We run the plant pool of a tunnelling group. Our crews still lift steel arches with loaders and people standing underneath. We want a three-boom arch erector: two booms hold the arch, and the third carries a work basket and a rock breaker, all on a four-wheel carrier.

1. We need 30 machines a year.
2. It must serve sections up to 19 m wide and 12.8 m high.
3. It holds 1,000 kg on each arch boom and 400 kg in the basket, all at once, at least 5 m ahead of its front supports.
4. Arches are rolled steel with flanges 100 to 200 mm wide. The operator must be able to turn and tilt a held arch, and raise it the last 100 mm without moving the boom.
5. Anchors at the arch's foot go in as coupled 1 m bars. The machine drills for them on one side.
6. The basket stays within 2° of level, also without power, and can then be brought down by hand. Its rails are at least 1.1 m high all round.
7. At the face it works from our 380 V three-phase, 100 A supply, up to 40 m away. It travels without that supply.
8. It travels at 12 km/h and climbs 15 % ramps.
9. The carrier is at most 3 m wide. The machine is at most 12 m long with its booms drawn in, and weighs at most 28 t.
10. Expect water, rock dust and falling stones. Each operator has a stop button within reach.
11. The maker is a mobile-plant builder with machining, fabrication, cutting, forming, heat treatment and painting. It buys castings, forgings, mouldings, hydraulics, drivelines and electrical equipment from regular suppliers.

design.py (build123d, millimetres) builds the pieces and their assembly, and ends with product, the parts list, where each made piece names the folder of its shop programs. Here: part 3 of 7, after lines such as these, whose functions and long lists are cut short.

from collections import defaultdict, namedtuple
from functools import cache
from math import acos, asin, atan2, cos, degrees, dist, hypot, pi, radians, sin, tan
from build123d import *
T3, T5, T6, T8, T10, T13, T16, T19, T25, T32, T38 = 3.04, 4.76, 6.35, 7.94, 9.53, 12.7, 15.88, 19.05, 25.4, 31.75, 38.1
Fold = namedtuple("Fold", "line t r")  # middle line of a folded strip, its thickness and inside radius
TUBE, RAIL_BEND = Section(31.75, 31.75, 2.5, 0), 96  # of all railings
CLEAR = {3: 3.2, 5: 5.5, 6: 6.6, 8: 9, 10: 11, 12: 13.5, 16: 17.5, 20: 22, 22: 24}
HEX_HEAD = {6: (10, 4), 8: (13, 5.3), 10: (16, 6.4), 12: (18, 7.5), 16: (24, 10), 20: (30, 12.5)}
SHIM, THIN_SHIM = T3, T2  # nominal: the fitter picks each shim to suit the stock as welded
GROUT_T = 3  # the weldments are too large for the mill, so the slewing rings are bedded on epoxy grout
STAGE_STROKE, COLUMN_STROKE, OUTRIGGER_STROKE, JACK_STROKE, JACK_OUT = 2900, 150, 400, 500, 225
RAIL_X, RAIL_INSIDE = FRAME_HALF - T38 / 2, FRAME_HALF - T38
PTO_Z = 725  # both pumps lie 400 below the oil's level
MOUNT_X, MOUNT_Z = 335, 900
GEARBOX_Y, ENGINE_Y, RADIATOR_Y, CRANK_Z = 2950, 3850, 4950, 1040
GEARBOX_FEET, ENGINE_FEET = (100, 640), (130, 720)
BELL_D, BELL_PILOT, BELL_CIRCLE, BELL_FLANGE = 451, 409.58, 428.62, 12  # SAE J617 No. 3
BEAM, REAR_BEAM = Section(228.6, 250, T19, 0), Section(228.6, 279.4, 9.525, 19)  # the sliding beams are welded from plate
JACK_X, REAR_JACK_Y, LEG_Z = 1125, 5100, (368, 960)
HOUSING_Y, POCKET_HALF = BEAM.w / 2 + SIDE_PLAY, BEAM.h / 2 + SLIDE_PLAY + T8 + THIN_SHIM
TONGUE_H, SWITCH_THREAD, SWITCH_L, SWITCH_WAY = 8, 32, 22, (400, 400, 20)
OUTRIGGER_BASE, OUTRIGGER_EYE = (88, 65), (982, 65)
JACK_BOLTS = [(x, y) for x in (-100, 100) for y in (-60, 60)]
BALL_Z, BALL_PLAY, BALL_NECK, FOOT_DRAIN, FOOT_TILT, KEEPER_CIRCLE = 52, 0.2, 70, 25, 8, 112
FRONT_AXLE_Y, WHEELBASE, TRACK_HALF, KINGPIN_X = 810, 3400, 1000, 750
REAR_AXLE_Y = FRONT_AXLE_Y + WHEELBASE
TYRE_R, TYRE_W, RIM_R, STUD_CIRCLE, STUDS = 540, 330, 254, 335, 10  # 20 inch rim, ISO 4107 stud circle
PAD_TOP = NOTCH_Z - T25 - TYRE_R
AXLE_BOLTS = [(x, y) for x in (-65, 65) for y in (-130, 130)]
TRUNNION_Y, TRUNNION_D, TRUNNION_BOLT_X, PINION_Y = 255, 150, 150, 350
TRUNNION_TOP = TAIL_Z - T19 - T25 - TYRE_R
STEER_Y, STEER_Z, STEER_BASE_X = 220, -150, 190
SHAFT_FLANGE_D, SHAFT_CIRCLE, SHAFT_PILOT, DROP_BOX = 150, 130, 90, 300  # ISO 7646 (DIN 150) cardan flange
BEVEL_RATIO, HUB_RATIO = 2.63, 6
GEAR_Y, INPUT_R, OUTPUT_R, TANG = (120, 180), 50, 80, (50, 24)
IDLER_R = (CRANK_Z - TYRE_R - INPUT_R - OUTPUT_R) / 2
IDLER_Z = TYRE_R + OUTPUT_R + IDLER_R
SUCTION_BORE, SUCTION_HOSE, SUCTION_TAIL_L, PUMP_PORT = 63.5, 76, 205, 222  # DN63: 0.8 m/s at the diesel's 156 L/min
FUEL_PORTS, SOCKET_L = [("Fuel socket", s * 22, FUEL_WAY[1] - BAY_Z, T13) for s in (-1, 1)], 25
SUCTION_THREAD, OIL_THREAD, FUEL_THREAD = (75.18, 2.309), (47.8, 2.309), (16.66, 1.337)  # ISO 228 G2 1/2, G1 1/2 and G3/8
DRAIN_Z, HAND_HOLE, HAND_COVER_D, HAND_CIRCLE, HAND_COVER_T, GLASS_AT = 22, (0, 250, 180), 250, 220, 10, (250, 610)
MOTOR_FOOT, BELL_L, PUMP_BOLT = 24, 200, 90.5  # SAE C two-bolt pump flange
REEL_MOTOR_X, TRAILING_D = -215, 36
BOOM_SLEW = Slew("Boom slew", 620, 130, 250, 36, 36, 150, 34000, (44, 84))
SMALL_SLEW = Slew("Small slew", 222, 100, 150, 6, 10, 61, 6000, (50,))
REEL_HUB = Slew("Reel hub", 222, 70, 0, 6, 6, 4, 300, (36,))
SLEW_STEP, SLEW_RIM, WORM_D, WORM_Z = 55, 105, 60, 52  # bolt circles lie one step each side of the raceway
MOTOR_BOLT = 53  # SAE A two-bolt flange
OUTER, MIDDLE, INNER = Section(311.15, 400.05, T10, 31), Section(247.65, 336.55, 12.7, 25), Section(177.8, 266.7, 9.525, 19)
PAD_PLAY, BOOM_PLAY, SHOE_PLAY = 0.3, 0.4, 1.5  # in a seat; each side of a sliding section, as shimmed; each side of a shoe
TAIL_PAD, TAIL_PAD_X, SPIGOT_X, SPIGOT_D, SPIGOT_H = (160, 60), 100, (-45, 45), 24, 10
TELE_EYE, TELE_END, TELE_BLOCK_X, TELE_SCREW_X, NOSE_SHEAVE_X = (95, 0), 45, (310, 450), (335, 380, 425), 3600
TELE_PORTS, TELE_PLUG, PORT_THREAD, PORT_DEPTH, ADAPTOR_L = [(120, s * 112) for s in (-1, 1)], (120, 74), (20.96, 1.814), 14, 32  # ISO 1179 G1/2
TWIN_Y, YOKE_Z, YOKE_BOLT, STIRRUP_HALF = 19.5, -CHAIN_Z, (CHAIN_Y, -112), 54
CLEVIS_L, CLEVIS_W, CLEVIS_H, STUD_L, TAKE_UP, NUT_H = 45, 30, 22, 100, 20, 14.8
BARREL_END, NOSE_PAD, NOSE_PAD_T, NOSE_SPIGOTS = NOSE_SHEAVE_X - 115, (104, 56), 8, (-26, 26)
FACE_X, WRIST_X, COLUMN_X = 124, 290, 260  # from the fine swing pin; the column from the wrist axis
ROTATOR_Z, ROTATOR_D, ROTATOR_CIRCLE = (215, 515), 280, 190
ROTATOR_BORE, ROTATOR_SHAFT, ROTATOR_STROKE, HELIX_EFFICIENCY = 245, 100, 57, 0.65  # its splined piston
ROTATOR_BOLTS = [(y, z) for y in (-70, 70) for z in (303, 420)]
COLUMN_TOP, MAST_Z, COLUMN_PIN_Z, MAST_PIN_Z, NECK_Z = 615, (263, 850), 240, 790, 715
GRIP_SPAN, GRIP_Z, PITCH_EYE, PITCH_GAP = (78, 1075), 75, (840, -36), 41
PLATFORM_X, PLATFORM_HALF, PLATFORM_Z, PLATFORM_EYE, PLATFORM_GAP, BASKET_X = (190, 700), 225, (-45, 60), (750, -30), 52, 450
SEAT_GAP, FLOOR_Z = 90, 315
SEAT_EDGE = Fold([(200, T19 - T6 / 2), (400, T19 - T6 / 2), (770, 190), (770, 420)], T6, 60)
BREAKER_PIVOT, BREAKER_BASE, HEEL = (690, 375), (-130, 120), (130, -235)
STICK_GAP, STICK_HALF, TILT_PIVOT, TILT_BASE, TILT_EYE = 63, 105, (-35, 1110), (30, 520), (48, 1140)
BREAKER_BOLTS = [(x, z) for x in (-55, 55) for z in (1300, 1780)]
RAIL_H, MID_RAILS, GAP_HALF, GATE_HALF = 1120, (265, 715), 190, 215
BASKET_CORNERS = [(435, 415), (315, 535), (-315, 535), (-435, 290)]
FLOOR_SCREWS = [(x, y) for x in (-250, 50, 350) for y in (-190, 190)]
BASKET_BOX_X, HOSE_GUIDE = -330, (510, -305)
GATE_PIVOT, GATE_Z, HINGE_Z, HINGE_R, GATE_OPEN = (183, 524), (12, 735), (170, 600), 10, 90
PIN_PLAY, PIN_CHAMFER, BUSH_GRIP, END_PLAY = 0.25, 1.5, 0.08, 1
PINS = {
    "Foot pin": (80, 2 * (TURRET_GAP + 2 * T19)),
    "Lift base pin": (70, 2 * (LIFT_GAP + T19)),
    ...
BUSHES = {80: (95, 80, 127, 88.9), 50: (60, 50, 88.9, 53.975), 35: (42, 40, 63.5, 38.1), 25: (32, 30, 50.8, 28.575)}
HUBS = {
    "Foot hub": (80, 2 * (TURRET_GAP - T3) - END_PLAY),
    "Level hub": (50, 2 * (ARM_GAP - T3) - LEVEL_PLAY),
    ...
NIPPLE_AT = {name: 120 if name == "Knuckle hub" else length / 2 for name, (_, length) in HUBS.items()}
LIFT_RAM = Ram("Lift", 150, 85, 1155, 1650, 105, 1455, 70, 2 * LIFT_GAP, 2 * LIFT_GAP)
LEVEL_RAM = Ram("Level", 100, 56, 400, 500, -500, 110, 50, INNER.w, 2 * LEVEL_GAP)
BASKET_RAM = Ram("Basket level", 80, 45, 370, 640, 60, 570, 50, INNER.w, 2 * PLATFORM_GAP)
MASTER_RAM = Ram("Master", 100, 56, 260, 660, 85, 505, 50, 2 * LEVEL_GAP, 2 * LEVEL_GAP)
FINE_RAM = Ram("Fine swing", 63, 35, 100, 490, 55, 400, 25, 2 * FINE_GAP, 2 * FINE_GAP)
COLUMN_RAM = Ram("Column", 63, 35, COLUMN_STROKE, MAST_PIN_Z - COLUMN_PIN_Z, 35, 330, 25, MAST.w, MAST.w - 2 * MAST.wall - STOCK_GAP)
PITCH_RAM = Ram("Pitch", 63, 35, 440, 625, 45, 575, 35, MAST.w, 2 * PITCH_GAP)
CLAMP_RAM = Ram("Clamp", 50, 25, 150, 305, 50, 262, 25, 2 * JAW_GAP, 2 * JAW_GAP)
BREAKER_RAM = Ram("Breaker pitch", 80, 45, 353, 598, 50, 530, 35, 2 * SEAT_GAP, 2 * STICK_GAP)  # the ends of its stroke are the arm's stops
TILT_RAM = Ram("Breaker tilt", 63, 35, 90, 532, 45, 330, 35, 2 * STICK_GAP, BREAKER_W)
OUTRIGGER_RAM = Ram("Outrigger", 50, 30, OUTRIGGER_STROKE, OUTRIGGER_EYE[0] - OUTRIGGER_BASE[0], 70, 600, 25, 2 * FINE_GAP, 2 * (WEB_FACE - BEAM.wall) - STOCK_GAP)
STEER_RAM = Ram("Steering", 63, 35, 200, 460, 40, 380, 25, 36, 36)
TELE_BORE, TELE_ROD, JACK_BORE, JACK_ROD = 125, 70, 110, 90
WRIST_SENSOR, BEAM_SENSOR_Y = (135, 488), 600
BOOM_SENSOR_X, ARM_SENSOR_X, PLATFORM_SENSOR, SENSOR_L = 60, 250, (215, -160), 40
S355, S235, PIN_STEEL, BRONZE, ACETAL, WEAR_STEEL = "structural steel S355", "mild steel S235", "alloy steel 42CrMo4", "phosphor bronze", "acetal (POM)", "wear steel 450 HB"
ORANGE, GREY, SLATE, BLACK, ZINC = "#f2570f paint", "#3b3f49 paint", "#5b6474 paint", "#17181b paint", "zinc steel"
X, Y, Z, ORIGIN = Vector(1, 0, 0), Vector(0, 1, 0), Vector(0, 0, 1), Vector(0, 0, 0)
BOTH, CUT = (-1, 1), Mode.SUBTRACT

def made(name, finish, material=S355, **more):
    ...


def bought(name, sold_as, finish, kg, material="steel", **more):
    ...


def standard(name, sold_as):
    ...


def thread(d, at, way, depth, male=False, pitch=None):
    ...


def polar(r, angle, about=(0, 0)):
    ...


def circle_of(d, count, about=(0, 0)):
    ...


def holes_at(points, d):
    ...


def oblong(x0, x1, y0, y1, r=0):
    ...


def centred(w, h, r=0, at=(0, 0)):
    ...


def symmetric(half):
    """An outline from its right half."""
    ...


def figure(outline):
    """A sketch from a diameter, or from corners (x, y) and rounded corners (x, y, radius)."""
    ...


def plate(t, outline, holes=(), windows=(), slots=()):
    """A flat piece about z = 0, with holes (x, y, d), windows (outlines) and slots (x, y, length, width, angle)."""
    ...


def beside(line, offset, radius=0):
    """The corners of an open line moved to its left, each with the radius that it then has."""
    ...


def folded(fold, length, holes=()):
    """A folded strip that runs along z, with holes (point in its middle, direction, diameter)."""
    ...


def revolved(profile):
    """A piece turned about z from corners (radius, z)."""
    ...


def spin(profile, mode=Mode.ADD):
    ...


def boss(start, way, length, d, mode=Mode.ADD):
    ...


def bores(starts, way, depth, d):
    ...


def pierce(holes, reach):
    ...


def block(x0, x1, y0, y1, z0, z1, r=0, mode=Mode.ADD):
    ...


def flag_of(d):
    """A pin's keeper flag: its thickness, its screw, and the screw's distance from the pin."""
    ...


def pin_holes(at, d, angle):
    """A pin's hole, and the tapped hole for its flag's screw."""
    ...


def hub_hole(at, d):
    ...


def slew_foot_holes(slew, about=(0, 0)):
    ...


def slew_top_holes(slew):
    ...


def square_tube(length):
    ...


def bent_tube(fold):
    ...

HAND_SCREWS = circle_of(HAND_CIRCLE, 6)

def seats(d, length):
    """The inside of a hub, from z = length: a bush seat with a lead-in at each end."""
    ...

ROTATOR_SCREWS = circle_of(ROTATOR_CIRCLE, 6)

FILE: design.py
@made("Platform lug", ORANGE)
def make_platform_lug():
    (x, z), (low, high), front = PLATFORM_EYE, PLATFORM_Z, PLATFORM_X[1]
    outline = [(540, low), (front, low), (front, z - 55, 15), (x + 55, z - 55, 50), (x + 55, z + 50, 30), (front + 30, high + T25, 15), (front, high + T25), (front, high), (540, high)]
    return plate(T19, outline, pin_holes(PLATFORM_EYE, 50, 80))


PLATFORM_CAP = ((PLATFORM_X[1] + 25, PLATFORM_Z[1] + 15), (PLATFORM_EYE[0] + 40, PLATFORM_EYE[1] + 50))


@made("Platform cap", ORANGE)
def make_platform_cap():
    return plate(T6, oblong(0, dist(*PLATFORM_CAP), -PLATFORM_GAP, PLATFORM_GAP))


@made("Seat base", ORANGE)
def make_seat_base():
    return plate(T19, SMALL_SLEW.race + SLEW_RIM + 20, [(0, 0, 90), *holes_at(slew_top_holes(SMALL_SLEW), CLEAR[16])])


@made("Seat cheek", ORANGE)
def make_seat_cheek():
    edge = beside(SEAT_EDGE.line, T6 / 2, SEAT_EDGE.r + T6 / 2)
    outline = [(-190, T19), *edge[1:], (720, 455, 30), (600, 440, 40), (500, FLOOR_Z - T13), (-190, FLOOR_Z - T13)]
    return plate(T19, outline, pin_holes(BREAKER_PIVOT, 50, 200) + pin_holes(BREAKER_BASE, 35, 90), slots=[(220, 165, 320, 130, 0)])


@made("Seat flange", ORANGE)
def make_seat_flange():
    return folded(SEAT_EDGE, 60)


@made("Seat top", ORANGE)
def make_seat_top():
    return plate(T13, oblong(-300, 420, -250, 250, 20), holes_at(FLOOR_SCREWS, 12), [centred(130, 80, 15, (230, s * 190)) for s in BOTH])


def round_the_basket(start, end):
    """The rail's line from a start on the front or right side, round by the back, to an end."""
    return [start, *BASKET_CORNERS[2 * (start[0] < 0):], *[(x, -y) for x, y in BASKET_CORNERS[::-1]], *BASKET_CORNERS[:2 * (start[0] < 0)], end]


BASKET_FRONT, BASKET_SIDE = BASKET_CORNERS[0][0], BASKET_CORNERS[1][1]
TOP_RAIL = Fold(round_the_basket((BASKET_FRONT, GAP_HALF - TUBE.w / 2), (BASKET_FRONT, TUBE.w / 2 - GAP_HALF)), TUBE.w, RAIL_BEND - TUBE.w / 2)
GATE_LINE = round_the_basket((TUBE.w / 2 - GATE_HALF, BASKET_SIDE), (GATE_HALF - TUBE.w / 2, BASKET_SIDE))
INNER_RAIL = Fold([p[:2] for p in beside(GATE_LINE, (TUBE.w + T6) / 2)], T6, RAIL_BEND - TUBE.w / 2 - T6)
TOE_H = 76.2


@made("Basket floor", ORANGE, S235)
def make_basket_floor():
    rim = beside(TOP_RAIL.line, -18, 40)[1:-1]
    slots = [(x, s * y, 90, 22, 35) for x in range(-260, 301, 140) for y in range(290, 491, 46) for s in BOTH if abs(x) + y < 760]
    box = [(BASKET_BOX_X, s * 130, CLEAR[10]) for s in BOTH]
    return plate(T6, rim, holes_at(FLOOR_SCREWS, CLEAR[12]) + box, [centred(130, 80, 15, (230, s * 190)) for s in BOTH], slots)


@made("Basket post", ORANGE, S235)
def make_basket_post():
    return square_tube(RAIL_H - TUBE.h)


@made("Basket bar", ORANGE, S235)
def make_basket_bar():
    return square_tube(2 * GAP_HALF - TUBE.w)


@made("Top rail", ORANGE, S235)
def make_top_rail():
    return bent_tube(TOP_RAIL)


@made("Mid rail", ORANGE, S235)
def make_mid_rail():
    return folded(INNER_RAIL, TUBE.h)


@made("Toe board", ORANGE, S235)
def make_toe_board():
    return folded(INNER_RAIL, TOE_H)


GATE_Y, GATE_POST_X = BASKET_SIDE - TUBE.w / 2 - T6, GATE_HALF - TUBE.w / 2


@made("Gate", ORANGE, S235)
def make_gate():  # it opens inward, and springs shut against the rails' ends
    back, front = -GATE_POST_X - 25, GATE_PIVOT[0] - 15
    lights = [(TOE_H, MID_RAILS[0] - TUBE.h / 2), (MID_RAILS[0] + TUBE.h / 2, MID_RAILS[1] - TUBE.h / 2 - 10)]
    return plate(T8, oblong(back, front, *GATE_Z, 8), windows=[oblong(back + 45, front - 45, *light, 8) for light in lights])


@made("Harness eye", ORANGE)
def make_harness_eye():
    return plate(T10, symmetric([(40, 0), (30, 70, 25)]), [(0, 38, 32)])


@made("Hose guide", ORANGE, S235)
def make_hose_guide():
    root = BASKET_FRONT + 18 - HOSE_GUIDE[0]
    return plate(T6, [(root, -58), (58, -58, 55), (58, 58, 55), (root, 58)], [(0, 0, 90)])


HEEL_COVER = ((HEEL[0] + 10, HEEL[1] + 70), (STICK_HALF - 15, 190))


@made("Stick side", ORANGE)
def make_stick_side():
    x, z = HEEL
    outline = [(-75, -50, 60), (x - 15, z - 60, 35), (x + 60, z - 30, 35), (STICK_HALF, 200, 200), (STICK_HALF, 1165, 40), (-STICK_HALF, 1165, 50), (-STICK_HALF, 150, 200)]
    return plate(T13, outline, [hub_hole((0, 0), 50), *pin_holes(HEEL, 35, 130), *pin_holes(TILT_BASE, 35, -90), *pin_holes(TILT_PIVOT, 35, -90)])


@made("Stick front", ORANGE)
def make_stick_front():
    return plate(T6, oblong(-STICK_GAP, STICK_GAP, 200, 1010), windows=[oblong(-32, 32, 400, 550, 8)], slots=[(0, 790, 210, 44, 90)])


@made("Stick back", ORANGE)
def make_stick_back():
    return plate(T6, oblong(-STICK_GAP, STICK_GAP, 170, 1000), slots=[(0, 690, 300, 70, 90)])


@made("Heel cover", ORANGE)
def make_heel_cover():
    return plate(T6, oblong(0, dist(*HEEL_COVER), -STICK_GAP, STICK_GAP))


@made("Stick rib", ORANGE)
def make_stick_rib():
    x, knee = STICK_HALF - 10 + T6 / 2, 160
    return plate(T38, [(x, knee), (x + 22, 60), (x + 60, 60, 30), (x + 55, 260, 300), (x + 10, 390), (x, 390)])


@made("Cradle plate", ORANGE)
def make_cradle_plate():
    outline = [(-85, 1060, 45), (80, 1035, 35), (85, 1880, 30), (-85, 1880, 30)]
    return plate(T10, outline, [hub_hole(TILT_PIVOT, 35), (*TILT_EYE, 35), *holes_at(BREAKER_BOLTS, CLEAR[16])])


# ======== Pins, flags, hubs and bushes ========

PIN_NOSE, PIN_PROUD = 3, 6  # past the far lug; past the flag, for the weld

def plain_pin(d, z0, z1):
    with BuildPart() as part:
        with BuildSketch(Plane.XY.offset(z0)):
            Circle((d - PIN_PLAY) / 2)
        extrude(amount=z1 - z0)
        chamfer(part.edges().filter_by(GeomType.CIRCLE), PIN_CHAMFER)
    return part.part


def pin(name):
    """A pin whose flag lies on z = 0."""
    d, grip = PINS[name]
    return plain_pin(d, -round(grip) - PIN_NOSE, round(flag_of(d)[0]) + PIN_PROUD)


def flag(d):
    t, screw, reach = flag_of(d)
    large, small = d / 2 + t + 2, screw + 5
    lean = degrees(acos((large - small) / reach))
    with BuildSketch(mode=Mode.PRIVATE) as drop:
        Circle(large)
        with Locations((reach, 0)):
            Circle(small)
        Polygon(polar(large, -lean), polar(small, -lean, (reach, 0)), polar(small, lean, (reach, 0)), polar(large, lean), align=None)
    return plate(t, drop.sketch, [(0, 0, d), (reach, 0, CLEAR[screw])])


def hub(name):
    d, length = HUBS[name]
    outside = BUSHES[d][2] / 2
    with BuildPart() as part:
        spin([(outside, 0), (outside, length), *seats(d, length)])
        boss(Z * NIPPLE_AT[name], X, outside, 8, CUT)  # grease goes in between the bushes
    return part.part


def bush(d):
    outside, length = (BUSHES[d][0] + BUSH_GRIP) / 2, BUSHES[d][1]
    return revolved([(d / 2, -length), (outside - 0.6, -length), (outside, 2 - length), (outside, 0), (d / 2 + 1, 0), (d / 2, -1)])


@made("Tilt eye pin", ZINC, PIN_STEEL)
def make_tilt_eye_pin():  # shut in between the stick's sides
    return plain_pin(35, END_PLAY / 2 - STICK_GAP, STICK_GAP - END_PLAY / 2)


@made("Foot pin", ZINC, PIN_STEEL)
def make_foot_pin():
    return pin("Foot pin")


@made("Lift base pin", ZINC, PIN_STEEL)
def make_lift_base_pin():
    return pin("Lift base pin")


@made("Lift eye pin", ZINC, PIN_STEEL)
def make_lift_eye_pin():
    return pin("Lift eye pin")


@made("Level pin", ZINC, PIN_STEEL)
def make_level_pin():
    return pin("Level pin")


@made("Level eye pin", ZINC, PIN_STEEL)
def make_level_eye_pin():
    return pin("Level eye pin")


@made("Platform pin", ZINC, PIN_STEEL)
def make_platform_pin():
    return pin("Platform pin")


@made("Trunnion pin", ZINC, PIN_STEEL)
def make_trunnion_pin():
    return pin("Trunnion pin")


@made("Knuckle pin", ZINC, PIN_STEEL)
def make_knuckle_pin():
    return pin("Knuckle pin")


@made("Pitch pin", ZINC, PIN_STEEL)
def make_pitch_pin():
    return pin("Pitch pin")


@made("Return pin", ZINC, PIN_STEEL)
def make_return_pin():
    return pin("Return pin")


@made("Neck pin", ZINC, PIN_STEEL)
def make_neck_pin():
    return pin("Neck pin")


@made("Stick pin", ZINC, PIN_STEEL)
def make_stick_pin():
    return pin("Stick pin")


@made("Fork pin", ZINC, PIN_STEEL)
def make_fork_pin():
    return pin("Fork pin")


@made("Column pin", ZINC, PIN_STEEL)
def make_column_pin():
    return pin("Column pin")


@made("Jaw pin", ZINC, PIN_STEEL)
def make_jaw_pin():
    return pin("Jaw pin")


@made("Clamp pin", ZINC, PIN_STEEL)
def make_clamp_pin():
    return pin("Clamp pin")


@made("Flag 25", ZINC)
def make_flag_25():
    return flag(25)


@made("Flag 35", ZINC)
def make_flag_35():
    return flag(35)


@made("Flag 50", ZINC)
def make_flag_50():
    return flag(50)


@made("Flag 70", ZINC)
def make_flag_70():
    return flag(70)


@made("Flag 80", ZINC)
def make_flag_80():
    return flag(80)


@made("Foot hub", ORANGE)
def make_foot_hub():
    return hub("Foot hub")


@made("Level hub", GREY)
def make_level_hub():
    return hub("Level hub")


@made("Knuckle hub", ORANGE)
def make_knuckle_hub():
    return hub("Knuckle hub")


@made("Pitch hub", ORANGE)
def make_pitch_hub():
    return hub("Pitch hub")


@made("Stick hub", ORANGE)
def make_stick_hub():
    return hub("Stick hub")


@made("Cradle hub", ORANGE)
def make_cradle_hub():
    return hub("Cradle hub")


@made("Jaw hub", ZINC)
def make_jaw_hub():
    return hub("Jaw hub")


@made("Bush 25", "bronze", BRONZE)
def make_bush_25():
    return bush(25)


@made("Bush 50", "bronze", BRONZE)
def make_bush_50():
    return bush(50)


@made("Bush 80", "bronze", BRONZE)
def make_bush_80():
    return bush(80)


@made("Washer 50", "bronze", BRONZE)
def make_washer_50():
    return plate(T3, BUSHES[50][2], [(0, 0, 50.5)])


@made("Washer 80", "bronze", BRONZE)
def make_washer_80():
    return plate(T3, BUSHES[80][2], [(0, 0, 80.5)])


# ======== Bought units ========


def hex_bolt(d, length):
    flats, head = HEX_HEAD[d]
    with BuildPart() as bolt:
        with BuildSketch():
            RegularPolygon(flats / 2, 6, major_radius=False)
        extrude(amount=head)
        boss(ORIGIN, -Z, length, d)
    return bolt.part


def cap_screw(d, length, head, key):
    with BuildPart() as screw:
        spin([(0, -length), (d / 2, -length), (d / 2, 0), (head / 2, 0), (head / 2, d), (0, d)])
        with BuildSketch(Plane.XY.offset(d)):
            RegularPolygon(key / 2, 6, major_radius=False)
        extrude(amount=-0.55 * d, mode=CUT)
    return screw.part


def hex_nut(d, flats, height):
    with BuildPart() as nut:
        with BuildSketch():
            RegularPolygon(flats / 2, 6, major_radius=False)
            Circle(d / 2, mode=CUT)
        extrude(amount=height)
    return nut.part


@standard("Bolt M6x16", "ISO4017 M6x16")
def make_bolt_m6x16():
    return hex_bolt(6, 16)


@standard("Bolt M8x20", "ISO4017 M8x20")
def make_bolt_m8x20():
    return hex_bolt(8, 20)


@standard("Bolt M8x40", "ISO4017 M8x40")
def make_bolt_m8x40():
    return hex_bolt(8, 40)


@standard("Bolt M10x16", "ISO4017 M10x16")
def make_bolt_m10x16():
    return hex_bolt(10, 16)


@standard("Bolt M10x20", "ISO4017 M10x20")
def make_bolt_m10x20():
    return hex_bolt(10, 20)


@standard("Bolt M10x30", "ISO4017 M10x30")
def make_bolt_m10x30():
    return hex_bolt(10, 30)


@standard("Bolt M12x25", "ISO4017 M12x25")
def make_bolt_m12x25():
    return hex_bolt(12, 25)


@standard("Bolt M12x35", "ISO4017 M12x35")
def make_bolt_m12x35():
    return hex_bolt(12, 35)


@standard("Bolt M16x40", "ISO4017 M16x40")
def make_bolt_m16x40():
    return hex_bolt(16, 40)


@standard("Bolt M16x60", "ISO4017 M16x60")
def make_bolt_m16x60():
    return hex_bolt(16, 60)


@standard("Bolt M16x100", "ISO4017 M16x100")
def make_bolt_m16x100():
    return hex_bolt(16, 100)


@standard("Bolt M16x140", "ISO4017 M16x140")
def make_bolt_m16x140():
    return hex_bolt(16, 140)


@standard("Bolt M20x50", "ISO4017 M20x50")
def make_bolt_m20x50():
    return hex_bolt(20, 50)


@standard("Bolt M20x60", "ISO4017 M20x60")
def make_bolt_m20x60():
    return hex_bolt(20, 60)


@standard("Bolt M20x180", "ISO4017 M20x180")
def make_bolt_m20x180():
    return hex_bolt(20, 180)


@standard("Race screw", "ISO4762 M16x130")
def make_race_screw():
    return cap_screw(16, 130, 24, 14)


@standard("Filler screw", "ISO4762 M5x10")
def make_filler_screw():
    return cap_screw(5, 10, 8.5, 4)


@standard("Board screw", "ISO4762 M3x8")
def make_board_screw():
    return cap_screw(3, 8, 5.5, 2.5)


def washer_screw(d, length):
    with BuildPart() as screw:
        add(Pos(0, 0, d / 5) * hex_bolt(d, length))
        boss(ORIGIN, Z, d / 5, 2 * d)
    return screw.part


@bought("Pad screw", "hex screw M10x30 with captive washer, ISO 10644", ZINC, 0.035, threads=[thread(10, ORIGIN, -Z, 28, male=True)])
def make_pad_screw():
    return washer_screw(10, 30)


@bought("Cover screw", "hex screw M8x16 with captive washer, ISO 10644", ZINC, 0.013, threads=[thread(8, ORIGIN, -Z, 14.4, male=True)])
def make_cover_screw():
    return washer_screw(8, 16)


@standard("Nut M16", "ISO4032 M16")
def make_nut_m16():
    return hex_nut(16, 24, NUT_H)


@bought("Wheel nut", "wheel nut DIN 74361 M22x1.5", ZINC, 0.12, threads=[thread(22, ORIGIN, Z, 27)])
def make_wheel_nut():
    return hex_nut(22, 32, 27)


@bought("Sheave bush", "self-lubricating bush 35 x 42 x 40, high-tensile bronze with graphite plugs", "bronze", 0.13, "bronze")
def make_sheave_bush():
    return bush(35)


def clevis(stud):
    """A leaf chain's anchor block with its cross pin, on an M16 stud."""
    with BuildPart() as part:
        block(-CLEVIS_W / 2, CLEVIS_W / 2, -CLEVIS_H / 2, CLEVIS_H / 2, 0, CLEVIS_L, 3)
        boss((-CLEVIS_W / 2 - 1, 0, CLEVIS_L - 9), X, CLEVIS_W + 2, 6)
        boss(ORIGIN, -Z, stud, 16)
    return part.part


def clevis_of(name, stud):
    return bought(name, f"clevis for leaf chain ISO 4347 LH1066, 100 kN, with pin, M16 x {stud} stud", ZINC, 0.2 + stud / 600, threads=[thread(16, ORIGIN, -Z, stud, male=True)])


@clevis_of("Chain clevis", 25)
def make_chain_clevis():
    return clevis(25)


@clevis_of("Chain adjuster", STUD_L)
def make_chain_adjuster():
    return clevis(STUD_L)


@bought("Pressure sensor", "pressure transducer 400 bar, M12x1.5, 24 V, IP67", "steel", 0.08, threads=[thread(12, ORIGIN, -Z, 12, True, 1.5)])
def make_pressure_sensor():  # it reads the load side of a holding valve
    with BuildPart() as sensor:
        add(hex_bolt(12, 12))
        boss(ORIGIN, Z, SENSOR_L, 17)
    return sensor.part


@bought("Outrigger switch", "flush inductive proximity switch M12x1, 4 mm range, NO and NC, side outlet, 24 V, IP67", "steel", 0.04, threads=[thread(12, ORIGIN, -Z, SWITCH_THREAD, True, 1)])
def make_outrigger_switch():  # no metal, or a broken lead, reads as "not out"
    with BuildPart() as switch:
        add(hex_bolt(12, SWITCH_THREAD))
        boss(ORIGIN, Z, SWITCH_L, 12)
    return switch.part


def coupling(d, wall):
    return revolved(oblong(d / 2, d / 2 + wall, 0, SOCKET_L))


@bought("Suction socket", "weld-on half coupling G2 1/2", GREY, 0.3, threads=[thread(SUCTION_THREAD[0], Z * SOCKET_L, -Z, SOCKET_L, pitch=SUCTION_THREAD[1])])
def make_suction_socket():
    return coupling(SUCTION_THREAD[0], 6)


@bought("Suction tail", "long hose tail G2 1/2 for DN63 suction hose, with bonded seal", ZINC, 2.4, threads=[thread(SUCTION_THREAD[0], ORIGIN, -Z, 22, True, SUCTION_THREAD[1])])
def make_suction_tail():  # it reaches through the rail, so that its hexagon and the hose's clamps lie inside the frame
    r, barb, hex_z = SUCTION_THREAD[0] / 2, SUCTION_BORE / 2, (115, 135)
    return pipe_fitting([(r, -22), (r, 0), (r + 6, 0), (r + 6, 6), (35, 6), (35, hex_z[1]), (barb, hex_z[1]), (barb, SUCTION_TAIL_L)], 58, 80, hex_z)


@bought("Oil socket", "weld-on half coupling G1 1/2", GREY, 0.2, threads=[thread(OIL_THREAD[0], Z * SOCKET_L, -Z, SOCKET_L, pitch=OIL_THREAD[1])])
def make_oil_socket():
    return coupling(OIL_THREAD[0], 5)


@bought("Fuel socket", "weld-on half coupling G3/8", GREY, 0.05, threads=[thread(FUEL_THREAD[0], Z * SOCKET_L, -Z, SOCKET_L, pitch=FUEL_THREAD[1])])
def make_fuel_socket():
    return coupling(FUEL_THREAD[0], 4)


@bought("Drain plug", "magnetic drain plug G3/8 with bonded seal", ZINC, 0.04, threads=[thread(FUEL_THREAD[0], ORIGIN, -Z, 14, True, FUEL_THREAD[1])])
def make_drain_plug():
    with BuildPart() as plug:
        add(hex_bolt(16, 14))
        boss(ORIGIN, -Z, 14, FUEL_THREAD[0])
    return plug.part


@bought("Hand hole cover", "tank cleaning cover 250 mm with bonded NBR gasket", "aluminium", 1.2, "aluminium")
def make_hand_hole_cover():
    return plate(HAND_COVER_T, HAND_COVER_D, holes_at(HAND_SCREWS, CLEAR[8]))


def tube_radius(bore):
    return bore / 2 + max(5, round(bore / 13))


def ports(ram):
    """Where the two hoses meet a cylinder's holding valve: height above the axis, and place along it."""
    return tube_radius(ram.bore) + 0.3 * ram.bore + 8, ram.tail + 0.42 * (ram.gland - ram.tail)


def ram_name(ram):
    valve = "port relief valves" if ram is MASTER_RAM else "holding valve" + " and stroke sensor" * (ram in (FINE_RAM, COLUMN_RAM, BREAKER_RAM, TILT_RAM))
    return f"hydraulic cylinder {ram.bore}/{ram.rod} x {ram.stroke}, {ram.closed} closed, for {ram.pin} mm pins, with {valve}, 210 bar"


def barrel_of(ram, **more):
    return bought(f"{ram.name} barrel", ram_name(ram), BLACK, 7.85e-6 * pi * (tube_radius(ram.bore) ** 2 - ram.bore**2 / 4) * (ram.gland - ram.tail + 4 * ram.bore), **more)


def rod_of(ram):
    return bought(f"{ram.name} rod", ram_name(ram), "chrome", 7.85e-6 * pi * ram.rod**2 / 4 * (ram.closed - ram.tail + ram.bore))


def eye(ram, gap, neck):
    """A cylinder's eye about the y axis, with its neck along z."""
    width, d = gap - END_PLAY, round(1.7 * ram.pin)
    boss(-Y * width / 2, Y, width, d)
    side = min(width, ram.rod) / 2 - 2
    block(-0.35 * d, 0.35 * d, -side, side, min(0, neck), max(0, neck))


def barrel(ram, sideways=False):
    """Its holding valve stands toward x, or sideways toward y."""
    r, base, guide = tube_radius(ram.bore), ram.tail + round(0.2 * ram.bore), ram.gland - round(0.5 * ram.bore)
    top, middle = ports(ram)
    with BuildPart() as part:
        spin([(0, ram.tail), (r - 6, ram.tail), (r, ram.tail + 6), (r, guide), (r + 3, guide), (r + 3, ram.gland - 3), (r, ram.gland), (0, ram.gland)])
        rise, across = (r - 8, top), (-0.4 * ram.bore, 0.4 * ram.bore)
        block(*(across + rise if sideways else rise + across), middle - 0.5 * ram.bore, middle + 0.5 * ram.bore)  # holding valve
        if ram.tail < 0:
            block(-r - 10, r + 10, (END_PLAY - ram.base) / 2, (ram.base - END_PLAY) / 2, -42, 42, 25)  # trunnion ring
            for s in BOTH:
                boss(Y * s * ram.base / 2, -Y * s, 31, ram.pin, CUT)
        else:
            eye(ram, ram.base, ram.tail + 2)
            boss(-Y * ram.base, Y, 2 * ram.base, ram.pin, CUT)
        spin([(0, base), (ram.bore / 2, base), (ram.bore / 2, guide), (ram.rod / 2 + 0.1, guide), (ram.rod / 2 + 0.1, ram.gland), (0, ram.gland)], CUT)
    return part.part


def rod(ram):
    """Piston, rod and eye, about the eye."""
    back = ram.tail + round(0.2 * ram.bore) - ram.closed
    front = ram.gland - round(0.5 * ram.bore) - ram.stroke - ram.closed
    neck = round(0.85 * ram.pin) + 4
    with BuildPart() as part:
        spin([(0, back), (ram.bore / 2 - 0.1, back), (ram.bore / 2 - 0.1, front), (ram.rod / 2, front), (ram.rod / 2, -neck), (0, -neck)])
        eye(ram, ram.eye, -neck - 2)
        boss(-Y * ram.eye, Y, 2 * ram.eye, ram.pin, CUT)
    return part.part


LIFT_SENSOR = Vector(ports(LIFT_RAM)[0], 0, ports(LIFT_RAM)[1])


@barrel_of(LIFT_RAM, threads=[thread(12, LIFT_SENSOR, -X, 16, pitch=1.5)])
def make_lift_barrel():
    with BuildPart() as part:
        add(barrel(LIFT_RAM))
        boss(LIFT_SENSOR, -X, 16, 12, CUT)
    return part.part


@rod_of(LIFT_RAM)
def make_lift_rod():
    return rod(LIFT_RAM)


@barrel_of(LEVEL_RAM)
def make_level_barrel():
    return barrel(LEVEL_RAM)


@rod_of(LEVEL_RAM)
def make_level_rod():
    return rod(LEVEL_RAM)


@barrel_of(BASKET_RAM)
def make_basket_level_barrel():
    return barrel(BASKET_RAM)


@rod_of(BASKET_RAM)
def make_basket_level_rod():
    return rod(BASKET_RAM)


@barrel_of(MASTER_RAM)
def make_master_barrel():
    return barrel(MASTER_RAM)


@rod_of(MASTER_RAM)
def make_master_rod():
    return rod(MASTER_RAM)


@barrel_of(FINE_RAM)
def make_fine_swing_barrel():
    return barrel(FINE_RAM)


@rod_of(FINE_RAM)
def make_fine_swing_rod():
    return rod(FINE_RAM)


@barrel_of(PITCH_RAM)
def make_pitch_barrel():  # its valve and hoses face back along the boom, clear of the column when the gripper hangs down
    return barrel(PITCH_RAM, sideways=True)


@rod_of(PITCH_RAM)
def make_pitch_rod():
    return rod(PITCH_RAM)


@barrel_of(CLAMP_RAM)
def make_clamp_barrel():
    return barrel(CLAMP_RAM)


@rod_of(CLAMP_RAM)
def make_clamp_rod():
    return rod(CLAMP_RAM)


@barrel_of(BREAKER_RAM)
def make_breaker_pitch_barrel():
    return barrel(BREAKER_RAM)


@rod_of(BREAKER_RAM)
def make_breaker_pitch_rod():
    return rod(BREAKER_RAM)


@barrel_of(TILT_RAM)
def make_breaker_tilt_barrel():
    return barrel(TILT_RAM)


@rod_of(TILT_RAM)
def make_breaker_tilt_rod():
    return rod(TILT_RAM)


def square_eyed(part, ram, gap, up=22, back=22):
    """A cylinder inside a slide has square eyes, which lie against the wall beside them."""
    half = (gap - END_PLAY) / 2
    with BuildPart() as squared:
        add(part)
        block(PAD_PLAY / 2 - up, 22, -half, half, PAD_PLAY / 2 - back, 22)
        pierce([(ORIGIN, Y, ram.pin)], gap)
    return squared.part


@barrel_of(COLUMN_RAM)
def make_column_barrel():
    return square_eyed(barrel(COLUMN_RAM), COLUMN_RAM, 50, back=COLUMN_PIN_Z - ROTATOR_Z[0])


@rod_of(COLUMN_RAM)
def make_column_rod():
    return rod(COLUMN_RAM)


@barrel_of(OUTRIGGER_RAM)
def make_outrigger_barrel():
    return square_eyed(barrel(OUTRIGGER_RAM), OUTRIGGER_RAM, OUTRIGGER_RAM.base, up=POCKET_HALF - OUTRIGGER_BASE[1])


@rod_of(OUTRIGGER_RAM)
def make_outrigger_rod():
    return square_eyed(rod(OUTRIGGER_RAM), OUTRIGGER_RAM, OUTRIGGER_RAM.base, up=BEAM.h / 2 - BEAM.wall - OUTRIGGER_EYE[1])


TELE_NAME = f"hydraulic cylinder {TELE_BORE}/{TELE_ROD} x {STAGE_STROKE}, fed through its rod by two G1/2 ports, with holding valve and stroke sensor, 210 bar"
TELE_HALF, TELE_PISTON = MIDDLE.w / 2 - MIDDLE.wall - SHIM, (TELE_BLOCK_X[1] + STAGE_STROKE, TELE_BLOCK_X[1] + STAGE_STROKE + 90)
NOSE_FLAG = pin_holes((NOSE_SHEAVE_X, 0), 35, 180)
STIRRUP = Vector(BARREL_END - NOSE_PAD[1] / 2, 0, INNER.wall - INNER.h / 2 + NOSE_PAD_T + PAD_PLAY)
TELE_THREADS = [thread(20, (x, s * TELE_HALF, 0), -Y * s, 45) for x in TELE_SCREW_X for s in BOTH]
TELE_THREADS += [thread(8, (NOSE_FLAG[1][0], s * PITCH_GAP, 0), Y * s, T13) for s in BOTH]


@bought("Telescope barrel", TELE_NAME, BLACK, 145, threads=TELE_THREADS)
def make_telescope_barrel():
    start, end = TELE_BLOCK_X[0], BARREL_END
    with BuildPart() as part:
        block(end - NOSE_PAD[1], end, -STIRRUP_HALF, STIRRUP_HALF, STIRRUP.Z, 0)
        block(end - NOSE_PAD[1], end, -42, 42, STIRRUP.Z + SPIGOT_H + 1, 0, mode=CUT)  # the chains run through the stirrup
        bores([STIRRUP + Y * y for y in NOSE_SPIGOTS], Z, SPIGOT_H + 1, SPIGOT_D)
        boss(X * start, X, end - start, 2 * tube_radius(TELE_BORE))
        block(*TELE_BLOCK_X, -TELE_HALF, TELE_HALF, -55, 55)
        block(end - 40, NOSE_SHEAVE_X + 40, -PITCH_GAP - T13, PITCH_GAP + T13, -40, 40)  # fork for the sheave
        block(end, NOSE_SHEAVE_X + 40, -PITCH_GAP, PITCH_GAP, -40, 40, mode=CUT)
        boss(X * TELE_BLOCK_X[1], X, TELE_PISTON[1] - TELE_BLOCK_X[1], TELE_BORE, CUT)
        boss(X * start, X, TELE_BLOCK_X[1] - start, TELE_ROD + 0.2, CUT)
        pierce([((x, 0, z), Y, d) for x, z, d in NOSE_FLAG], 60)
        pierce([((x, s * TELE_HALF, 0), Y, 20) for x in TELE_SCREW_X for s in BOTH], 45)
    return part.part


@bought("Telescope rod", TELE_NAME, "chrome", 85, threads=[thread(PORT_THREAD[0], (*p, -TELE_END), Z, PORT_DEPTH + 2, pitch=PORT_THREAD[1]) for p in TELE_PORTS])
def make_telescope_rod():
    x, width = TELE_EYE[0], OUTER.w - 2 * OUTER.wall - 4
    with BuildPart() as part:
        boss(X * x, X, TELE_PISTON[1] - x, TELE_ROD)
        boss(X * TELE_PISTON[0], X, TELE_PISTON[1] - TELE_PISTON[0], TELE_BORE - 0.2)
        block(x - TELE_END, x + TELE_END, -width / 2, width / 2, -TELE_END, TELE_END)
        pierce([(X * x, Y, 50)], width)
        bores([(*p, -TELE_END) for p in TELE_PORTS], Z, PORT_DEPTH + 2, PORT_THREAD[0])
    return part.part


def pipe_fitting(profile, bore, flats, hex_z):
    """A turned fitting from the corners of its outside, with a hexagon between two heights."""
    with BuildPart() as fitting:
        spin([(bore / 2, profile[0][1]), *profile, (bore / 2, profile[-1][1])])
        with BuildSketch(Plane.XY.offset(hex_z[0])):
            RegularPolygon(flats / 2, 6, major_radius=False)
            Circle(bore / 2, mode=CUT)
        extrude(amount=hex_z[1] - hex_z[0])
    return fitting.part


@bought("Port adaptor", "stud coupling ISO 8434-1 18L, G1/2, with soft seal", ZINC, 0.08, threads=[thread(PORT_THREAD[0], ORIGIN, -Z, PORT_DEPTH, True, PORT_THREAD[1])])
def make_port_adaptor():  # for a DN16 hose
    r = PORT_THREAD[0] / 2
    return pipe_fitting([(r, -PORT_DEPTH), (r, 0), (13, 0), (13, ADAPTOR_L)], 15, 27, (0, 20))


@made("Block shim", ZINC, S235)
def make_block_shim():  # between the cylinder's gland block and the middle section
    return plate(SHIM, oblong(*TELE_BLOCK_X, -45, 45, 5), [(x, 0, CLEAR[20]) for x in TELE_SCREW_X])


JACK_NAME = f"hydraulic jack cylinder {JACK_BORE}/{JACK_ROD} x {JACK_STROKE}, flanged, with ball end and pilot check valve, 210 bar"
JACK_FLANGE_Z, JACK_GLAND_Z = LEG_Z[1] + T19, LEG_Z[0] - T13
JACK_SENSOR = Vector(45, 0, JACK_FLANGE_Z + 34)
JACK_PISTON = (JACK_GLAND_Z + 70, JACK_GLAND_Z + 130)


@bought("Jack barrel", JACK_NAME, BLACK, 36, threads=[thread(12, JACK_SENSOR, -X, 16, pitch=1.5)])
def make_jack_barrel():
    with BuildPart() as part:
        boss(Z * JACK_GLAND_Z, Z, JACK_FLANGE_Z - JACK_GLAND_Z, 130)
        block(-125, 125, -85, 85, JACK_FLANGE_Z, JACK_FLANGE_Z + 22, 15)
        block(-45, 45, -40, 40, JACK_FLANGE_Z, JACK_FLANGE_Z + 45)
        bores([(x, y, JACK_FLANGE_Z) for x, y in JACK_BOLTS], Z, 22, CLEAR[16])
        boss(Z * JACK_PISTON[0], Z, JACK_STROKE + JACK_PISTON[1] - JACK_PISTON[0], JACK_BORE, CUT)
        boss(Z * JACK_GLAND_Z, Z, 100, JACK_ROD + 0.2, CUT)
        boss(JACK_SENSOR, -X, 16, 12, CUT)
    return part.part


@bought("Jack rod", JACK_NAME, "chrome", 35)
def make_jack_rod():
    low, high = (z + JACK_STROKE - JACK_OUT for z in JACK_PISTON)
    r, piston, shoulder = JACK_ROD / 2, JACK_BORE / 2 - 0.1, BALL_Z + 40
    with BuildPart() as part:
        spin([(0, BALL_Z), (BALL_NECK / 2, BALL_Z), (BALL_NECK / 2, shoulder), (r, shoulder), (r, low), (piston, low), (piston, high), (0, high)])
        with Locations(Z * BALL_Z):
            Sphere((JACK_ROD - BALL_PLAY) / 2, arc_size1=-70, align=None)
    return part.part


def slew_name(slew):
    return f"enclosed worm slewing gearbox, {len(slew.rows)}-row ball raceway {slew.race}, {slew.ratio}:1, self-locking, {slew.torque} N m"


def worm_x(slew):
    return 12 - (slew.race + SLEW_RIM + WORM_D) / 2 - 0.5


def housing_of(slew, kg, finish):
    threads = [thread(12, (worm_x(slew) + x, s * slew.half, WORM_Z), -Y * s, 24) for s in BOTH for x in (-MOTOR_BOLT, MOTOR_BOLT)]
    return bought(f"{slew.name} housing", slew_name(slew), finish, kg, threads=threads)


def ring_of(slew, kg, sold_as=None):
    return bought(f"{slew.name} ring", sold_as or slew_name(slew), GREY, kg, threads=[thread(16, (x, y, slew.height), -Z, 40) for x, y in slew_top_holes(slew)])


def raceway(slew, r):
    return [p for z in slew.rows for p in ((r, z - 12), (r + 12, z), (r, z + 12))]


def slew_housing(slew):
    r, rim, top, x = slew.race / 2, (slew.race + SLEW_RIM) / 2, slew.height - 25, worm_x(slew)
    with BuildPart() as part:
        race = [(r - 0.2, 18), *raceway(slew, r - 0.2), (r - 0.2, top)]
        spin([(r - SLEW_STEP, 0), (r + 12, 0), (r + 12, 10), (rim, 10), (rim, top + 15), (rim - 8, top + 15), (rim - 8, 18), *race, (r - SLEW_STEP, top)])
        boss((x, -slew.half, WORM_Z), Y, 2 * slew.half, 90)
        for s in BOTH:
            block(x - 68, x + 68, *sorted((s * slew.half, s * (slew.half - 26))), WORM_Z - 20, WORM_Z + 20)
            boss((x, s * slew.half, WORM_Z), -Y * s, 7, 82.6, CUT)  # SAE A pilot
        spin(oblong(r + 14, rim - 8, 18, slew.height), CUT)
        boss((x, -slew.half, WORM_Z), Y, 2 * slew.half, 45.2, CUT)
        boss((x, 50 - slew.half, WORM_Z), Y, 2 * slew.half - 100, WORM_D + 4, CUT)
        bores(slew_foot_holes(slew), Z, top, CLEAR[16])
        pierce([((x + dx, s * slew.half, WORM_Z), Y, 12) for s in BOTH for dx in (-MOTOR_BOLT, MOTOR_BOLT)], 24)
    return part.part


def slew_ring(slew):
    r, rim = slew.race / 2, (slew.race + SLEW_RIM) / 2 - 12
    with BuildPart() as part:
        spin([(r, 22), (rim, 22), (rim, slew.height), (r, slew.height), *raceway(slew, r)[::-1]])
        bores([(x, y, slew.height) for x, y in slew_top_holes(slew)], -Z, 40, 16)
    return part.part


def slew_worm(slew):
    """The worm with its journals, and a splined socket at each end."""
    end, body = slew.half - 10, slew.half - 50.2
    half = [(0, end - 40), (12.5, end - 40), (12.5, end), (22.5, end), (22.5, body), (WORM_D / 2, body)]
    return revolved([(r, -z) for r, z in half] + half[::-1])


@housing_of(BOOM_SLEW, 125, GREY)
def make_boom_slew_housing():
    return slew_housing(BOOM_SLEW)


@ring_of(BOOM_SLEW, 68)
def make_boom_slew_ring():
    return slew_ring(BOOM_SLEW)


@bought("Boom slew worm", slew_name(BOOM_SLEW), "steel", 10)
def make_boom_slew_worm():
    return slew_worm(BOOM_SLEW)


GROUT = "two-part epoxy grout for slewing rings, 130 MPa"


@bought("Seat grout", GROUT, "#6b6258 plastic", 0.5, "epoxy")
def make_seat_grout():  # it fills out the welded plate's warp
    return plate(GROUT_T, BOOM_SLEW.race + 24, [(0, 0, BOOM_SLEW.race - 2 * SLEW_STEP), *holes_at(slew_foot_holes(BOOM_SLEW), CLEAR[16])])


@bought("Ring grout", GROUT, "#6b6258 plastic", 0.4, "epoxy")
def make_ring_grout():
    return plate(GROUT_T, BOOM_SLEW.race + SLEW_RIM - 24, [(0, 0, BOOM_SLEW.race), *holes_at(slew_top_holes(BOOM_SLEW), CLEAR[16])])


@housing_of(SMALL_SLEW, 28, BLACK)
def make_small_slew_housing():
    return slew_housing(SMALL_SLEW)


@ring_of(SMALL_SLEW, 18)
def make_small_slew_ring():
    return slew_ring(SMALL_SLEW)


@bought("Small slew worm", slew_name(SMALL_SLEW), "steel", 5)
def make_small_slew_worm():
    return slew_worm(SMALL_SLEW)


REEL_DRIVE = f"hollow cable reel hub with hydraulic motor and {REEL_HUB.ratio}:1 spur gearing, back-drivable, with tension valve set to {REEL_HUB.torque} N m"
REEL_RACE_H = 40


@bought("Reel hub housing", REEL_DRIVE, BLACK, 22)
def make_reel_hub_housing():  # the motor always winds in, and gives way when the cable pulls harder
    r = REEL_HUB.race / 2 - 0.2
    with BuildPart() as part:
        spin([(56, 0), (r + 50, 0), (r + 50, 18), (r, 18), *raceway(REEL_HUB, r), (r, 50), (r - 8, 50), (r - 8, REEL_RACE_H), (56, REEL_RACE_H)])
        boss(X * REEL_MOTOR_X, Z, 55, 124)  # pinion case
        boss(X * REEL_MOTOR_X, -Z, 130, 90)
        bores(slew_foot_holes(REEL_HUB), Z, REEL_RACE_H, CLEAR[16])
    return part.part


@ring_of(REEL_HUB, 11, REEL_DRIVE)
def make_reel_hub_ring():
    return slew_ring(REEL_HUB)


ORBITAL = "orbital hydraulic motor 200 cm3, 550 N m, SAE A flange, splined shaft, with counterbalance valve"


@bought("Slew motor", ORBITAL, BLACK, 9, "cast iron")
def make_slew_motor():
    with BuildPart() as motor:
        spin([(0, -6), (41.25, -6), (41.25, 14), (36, 14), (36, 58), (45, 66), (45, 160), (40, 165), (0, 165)])
        with BuildSketch():
            SlotOverall(2 * MOTOR_BOLT + 28, 40)
        extrude(amount=14)
        block(30, 72, -30, 30, 75, 145, 4)  # counterbalance valve
        bores([(s * MOTOR_BOLT, 0, 0) for s in BOTH], Z, 14, CLEAR[12])
        spin([(0, -6), (12.6, -6), (12.6, 100), (32, 100), (32, 130), (0, 130)], CUT)
    return motor.part


@bought("Slew motor shaft", ORBITAL, "steel", 1.5)
def make_slew_motor_shaft():  # with its gerotor star
    return revolved([(0, -48), (12.5, -48), (12.5, 100.2), (31.8, 100.2), (31.8, 129.8), (0, 129.8)])


@bought("Swing encoder", "multi-turn magnetic encoder for a slewing drive's worm, SAE A end cap, 24 V, CAN", BLACK, 1.2, "aluminium")
def make_swing_encoder():
    with BuildPart() as encoder:
        spin([(0, -6), (41.25, -6), (41.25, 14), (32, 14), (32, 45, 5), (0, 45)])
        with BuildSketch():
            SlotOverall(2 * MOTOR_BOLT + 28, 40)
        extrude(amount=14)
        bores([(s * MOTOR_BOLT, 0, 0) for s in BOTH], Z, 14, CLEAR[12])
    return encoder.part


ROTATOR = f"helical rotary actuator, {ROTATOR_BORE} mm piston, 150 degrees, 11700 N m at 210 bar, foot mount, with holding valve and angle sensor"
ROTATOR_FOOT = FACE_X + T25 - WRIST_X


@bought("Rotator housing", ROTATOR, ORANGE, 51, threads=[thread(20, (ROTATOR_FOOT, y, z), X, 28) for y, z in ROTATOR_BOLTS])
def make_rotator_housing():
    low, high = ROTATOR_Z[0] + 15.2, ROTATOR_Z[1] - 15.2
    with BuildPart() as part:
        boss(Z * low, Z, high - low, ROTATOR_D)
        block(ROTATOR_FOOT, ROTATOR_FOOT + 25, -145, 145, 255, 475)
        block(ROTATOR_FOOT, 0, -100, 100, 255, 475)
        boss(Z * WRIST_SENSOR[1], Vector(polar(1, WRIST_SENSOR[0])), ROTATOR_D / 2 + SENSOR_L, 20)
        boss(Z * low, Z, high - low, ROTATOR_BORE + 0.4, CUT)
        bores([(ROTATOR_FOOT, y, z) for y, z in ROTATOR_BOLTS], X, 28, 20)
    return part.part


@bought("Rotator shaft", ROTATOR, BLACK, 75, threads=[thread(16, (x, y, z), way, 30) for x, y in ROTATOR_SCREWS for z, way in zip(ROTATOR_Z, (Z, -Z))])
def make_rotator_shaft():
    (low, high), rim = ROTATOR_Z, ROTATOR_D / 2 - 9
    with BuildPart() as part:
        spin([(20, low), (rim, low), (rim, low + 15), (ROTATOR_BORE / 2, low + 15), (ROTATOR_BORE / 2, high - 15), (rim, high - 15), (rim, high), (20, high)])
        pierce([((x, y, z), Z, 16) for x, y in ROTATOR_SCREWS for z in ROTATOR_Z], 30)
    return part.part


AXLE = f"steering drive axle {BEVEL_RATIO * HUB_RATIO:g}:1, planetary hubs, wet disc brakes, with steering cylinder, its stroke sensor and tie rod"
HUB_FACE = TRACK_HALF - KINGPIN_X
SHAFT_SCREWS, CROWN_X, CROWN_D, JOINT_D = circle_of(SHAFT_CIRCLE, 8), (-60, -30.1), 240, 48


def steering_stud(x, y):
    """A headed stud under a steering arm."""
    boss((x, y, STEER_Z + 19), -Z, 38, STEER_RAM.pin - PIN_PLAY)
    boss((x, y, STEER_Z - 18), -Z, 12, 38)


@bought("Axle housing", AXLE, BLACK, 445, "cast steel")
def make_axle_housing():
    with BuildPart() as axle:
        Sphere(158, rotation=(0, 90, 0))
        block(100 - KINGPIN_X, KINGPIN_X - 100, -80, 80, -80, 85)
        boss(Y * (30 - PINION_Y), Y, 2 * PINION_Y - 60, TRUNNION_D - 0.2)
        boss(Y * (50.2 - TRUNNION_Y), Y, 2 * TRUNNION_Y - 100.4, TRUNNION_D + 30)
        for s in BOTH:
            block(s * RAIL_X - 95, s * RAIL_X + 95, -160, 160, PAD_TOP - 35, PAD_TOP, 15)
            block(*sorted((s * (KINGPIN_X - 110), s * (KINGPIN_X + 45))), -45, 45, -74.8, 74.8, 40)
            boss((s * KINGPIN_X, 0, -115), Z, 230, 55)  # kingpin
            block(*sorted((s * (KINGPIN_X - 35), s * (KINGPIN_X + 50))), -50, 50, -32, 32, mode=CUT)  # room for the drive joint
            bores([(s * RAIL_X + x, y, PAD_TOP) for x, y in AXLE_BOLTS], -Z, 35, CLEAR[20])
        block(STEER_BASE_X - 28, STEER_BASE_X + 28, -STEER_Y - 28, 0, STEER_Z + 18, -70, 20)
        steering_stud(STEER_BASE_X, -STEER_Y)
        boss(Y * PINION_Y, -Y, 290, 60, CUT)
        boss(-X * KINGPIN_X, X, 2 * KINGPIN_X, 44, CUT)
        boss(X * (CROWN_X[0] - 0.2), X, CROWN_X[1] - CROWN_X[0] + 0.4, CROWN_D + 2, CUT)
    return axle.part


def companion_flange(face, way):
    """A cardan shaft's mate, with its pilot."""
    boss(face, -way, 16, SHAFT_FLANGE_D)
    boss(face, way, 2.3, SHAFT_PILOT - 0.05)
    bores([Vector(p) + face for p in SHAFT_SCREWS], -way, 16, 12)

@bought("Pinion flange", AXLE, "steel", 8, threads=[thread(12, p, -Z, 16) for p in SHAFT_SCREWS])
def make_pinion_flange():
    with BuildPart() as flange:
        boss(ORIGIN, -Z, 290, 59.8)
        companion_flange(ORIGIN, Z)
    return flange.part


@bought("Half shafts", AXLE, "steel", 28)
def make_half_shafts():  # in one with the crown wheel and the differential
    with BuildPart() as shafts:
        boss(X * (40 - KINGPIN_X), X, 2 * KINGPIN_X - 80, 43.8)
        boss(-X * KINGPIN_X, X, 2 * KINGPIN_X, 30)
        boss(X * CROWN_X[0], X, CROWN_X[1] - CROWN_X[0], CROWN_D)
        with Locations(X * KINGPIN_X, -X * KINGPIN_X):
            Sphere(JOINT_D / 2, rotation=(0, 90, 0))
    return shafts.part


@bought("Sun shaft", AXLE, "steel", 3)
def make_sun_shaft():  # from the drive joint on the kingpin's axis to the hub's planets
    with BuildPart() as shaft:
        spin([(0, 0), (30, 0), (30, 35), (18, 50), (18, 341.6), (0, 341.6)])
        Sphere(JOINT_D / 2 + 0.2, mode=CUT)
    return shaft.part


@bought("Steering knuckle", AXLE, BLACK, 60, "cast steel")
def make_steering_knuckle():
    with BuildPart() as knuckle:
        block(-50, 110, -70, 70, STEER_Z + 18, 120, 30)
        block(-28, 28, -STEER_Y - 28, STEER_Y + 28, STEER_Z + 18, -95, 20)
        block(-60, 65, -80, 80, -75, 75, mode=CUT)
        boss(X * 100, X, 30, 300)
        boss(X * 100, X, 240, 120)
        boss(X * 320, X, 20, 150)
        boss(Z * -116, Z, 232, 55.2, CUT)
        boss(ORIGIN, X, 340, 36.2, CUT)
        for s in BOTH:
            steering_stud(0, s * STEER_Y)
    return knuckle.part


@bought("Wheel hub", AXLE, BLACK, 95, "cast steel", threads=[thread(22, (x, y, 8), Z, 42, male=True) for x, y in circle_of(STUD_CIRCLE, STUDS)])
def make_wheel_hub():
    back, nut = 130.2 - HUB_FACE, 319.8 - HUB_FACE
    with BuildPart() as part:
        inside = [(0, nut + 22), (76, nut + 22), (76, nut), (60.1, nut), (60.1, back)]
        spin([(160, back), (160, -25), (192, -25), (192, 0), (140.3, 0), (140.3, 110), (115, 135), (0, 135), *inside])
        for x, y in circle_of(STUD_CIRCLE, STUDS):
            boss((x, y, 0), Z, 50, 22)
    return part.part


@bought("Axle bearing", AXLE, BLACK, 26, "cast steel")
def make_axle_bearing():  # the rear axle rocks in two of these
    foot = TRUNNION_TOP - 35
    with BuildPart() as part:
        add(plate(100, symmetric([(105, -105, 100), (105, foot), (TRUNNION_BOLT_X + 30, foot), (TRUNNION_BOLT_X + 30, TRUNNION_TOP)]), [(0, 0, TRUNNION_D)]))
        bores([(s * TRUNNION_BOLT_X, foot, 0) for s in BOTH], Y, 35, CLEAR[20])
    return part.part


@bought("Tie rod", AXLE, BLACK, 10)
def make_tie_rod():
    return plate(35, centred(2 * KINGPIN_X + 44, 44, 21), [(s * KINGPIN_X, 0, STEER_RAM.pin) for s in BOTH])


@bought("Steering barrel", AXLE, BLACK, 6)
def make_steering_barrel():
    return barrel(STEER_RAM)


@bought("Steering rod", AXLE, "chrome", 4)
def make_steering_rod():
    return rod(STEER_RAM)


WHEEL, WHEEL_DISC = "wheel with solid tyre 12.00-20 on an 8.5-20 rim", 14


@bought("Tyre", WHEEL, "black rubber", 205, "rubber NR")
def make_tyre():
    half = TYRE_W / 2
    with BuildPart() as tyre:
        side = [(RIM_R, half - 45), (RIM_R + 30, half - 45), (RIM_R + 110, half, 120), (TYRE_R, half, 50)]
        spin([(r, -z, *more) for r, z, *more in side] + side[::-1])
        for s in BOTH:
            with Locations((0, 0, s * (half / 2 + 25))):
                with PolarLocations(TYRE_R, 20, start_angle=4.5 * s):
                    Box(64, 55, half, mode=CUT)
    return tyre.part


@bought("Rim", WHEEL, ORANGE, 62)
def make_rim():
    edge = TYRE_W / 2 - 45
    with BuildPart() as rim:
        lip = [(RIM_R, edge), (RIM_R + 28, edge), (RIM_R + 28, edge + 10), (RIM_R - 10, edge + 10)]
        spin([(140.5, 0), (RIM_R - 10, 0), *[(r, -z) for r, z in lip[::-1]], *lip, (RIM_R - 10, WHEEL_DISC), (140.5, WHEEL_DISC)])
        bores(circle_of(STUD_CIRCLE, STUDS), Z, WHEEL_DISC, CLEAR[22])
    return rim.part


FRONT_SHAFT_L, REAR_SHAFT_L = GEARBOX_Y - FRONT_AXLE_Y - PINION_Y, REAR_AXLE_Y - PINION_Y - GEARBOX_Y - DROP_BOX


def propeller_shaft(length):
    end = [(0, 3), (SHAFT_PILOT / 2, 3), (SHAFT_PILOT / 2, 0), (SHAFT_FLANGE_D / 2, 0), (SHAFT_FLANGE_D / 2, 10), (38, 10), (38, 70), (46, 80), (46, 150), (38, 165)]
    with BuildPart() as shaft:
        spin(end + [(r, length - z) for r, z in end[::-1]])
        bores(SHAFT_SCREWS, Z, length, CLEAR[12])
    return shaft.part


@bought("Front propeller shaft", f"cardan shaft {FRONT_SHAFT_L} mm, 3000 N m", BLACK, 34)
def make_front_propeller_shaft():
    return propeller_shaft(FRONT_SHAFT_L)


@bought("Rear propeller shaft", f"cardan shaft {REAR_SHAFT_L} mm, 3000 N m", BLACK, 19)
def make_rear_propeller_shaft():
    return propeller_shaft(REAR_SHAFT_L)


def feet(stations, thick=40):
    """Cross bearers that stand on the frame's shelves."""
    for y in stations:
        block(-MOUNT_X - 35, MOUNT_X + 35, y - 40, y + 40, MOUNT_Z, MOUNT_Z + thick, 20)
    bores([(s * MOUNT_X, y, MOUNT_Z) for s in BOTH for y in stations], Z, thick, CLEAR[16])


BELL_SCREWS = circle_of(BELL_CIRCLE, 12, (0, CRANK_Z))
GEARBOX_THREADS = [thread(16, (s * PUMP_BOLT, 30, PTO_Z), Y, 30) for s in BOTH]
GEARBOX = "powershift gearbox with torque converter, drop box, spring-applied parking brake and pump drive, SAE 3, on rubber mounts"


@bought("Transmission", GEARBOX, SLATE, 357, "cast iron", threads=GEARBOX_THREADS)
def make_transmission():
    length = ENGINE_Y - GEARBOX_Y
    with BuildPart() as part:
        extrude(Plane.XZ.offset(-30) * figure(symmetric([(130, TYRE_R - 110, 80), (230, 900), (230, 1240, 80)])), DROP_BOX - 60, dir=Y)
        block(-200, 200, DROP_BOX - 40, length - 220, 820, 1220, 40)
        boss((0, length - 240, CRANK_Z), Y, 240, BELL_D - 60)
        boss((0, length, CRANK_Z), -Y, BELL_FLANGE, BELL_D)
        boss((0, length, CRANK_Z), Y, 6, BELL_PILOT - 0.1)
        bores([(x, length, z) for x, z in BELL_SCREWS], -Y, BELL_FLANGE, CLEAR[10])
        boss((0, 0, TYRE_R), Y, DROP_BOX, 60, CUT)
        block(190, 260, 330, 560, 980, 1180, 10)  # shift valve
        feet(GEARBOX_FEET)
        boss((0, GEAR_Y[0], CRANK_Z), Y, length, TANG[0] + 0.2, CUT)
        for z, r in ((CRANK_Z, INPUT_R), (IDLER_Z, IDLER_R), (TYRE_R, OUTPUT_R)):
            boss((0, GEAR_Y[0] - 0.2, z), Y, GEAR_Y[1] - GEAR_Y[0] + 0.4, 2 * r + 4, CUT)
        boss((0, GEAR_Y[0] - 41, IDLER_Z), Y, GEAR_Y[1] - GEAR_Y[0] + 82, 60, CUT)
        bores([(s * PUMP_BOLT, 30, PTO_Z) for s in BOTH], Y, 30, 16)
        boss((0, 30, PTO_Z), Y, 14, 127.1, CUT)
    return part.part


def gear_blank(r):
    boss(Z * GEAR_Y[0], Z, GEAR_Y[1] - GEAR_Y[0], 2 * r - 0.2)


@bought("Input shaft", GEARBOX, "steel", 15)
def make_input_shaft():
    end, (d, flats) = ENGINE_Y - GEARBOX_Y, TANG
    with BuildPart() as shaft:
        boss(Z * GEAR_Y[0], Z, end + 60 - GEAR_Y[0], d)
        gear_blank(INPUT_R)
        for s in BOTH:
            block(-d, d, *sorted((s * flats / 2, s * d)), end + 10, end + 60, mode=CUT)
    return shaft.part


@bought("Idler gear", GEARBOX, "steel", 30)
def make_idler_gear():
    with BuildPart() as gear:
        boss(Z * (GEAR_Y[0] - 40), Z, GEAR_Y[1] - GEAR_Y[0] + 80, 59.8)
        gear_blank(IDLER_R)
    return gear.part
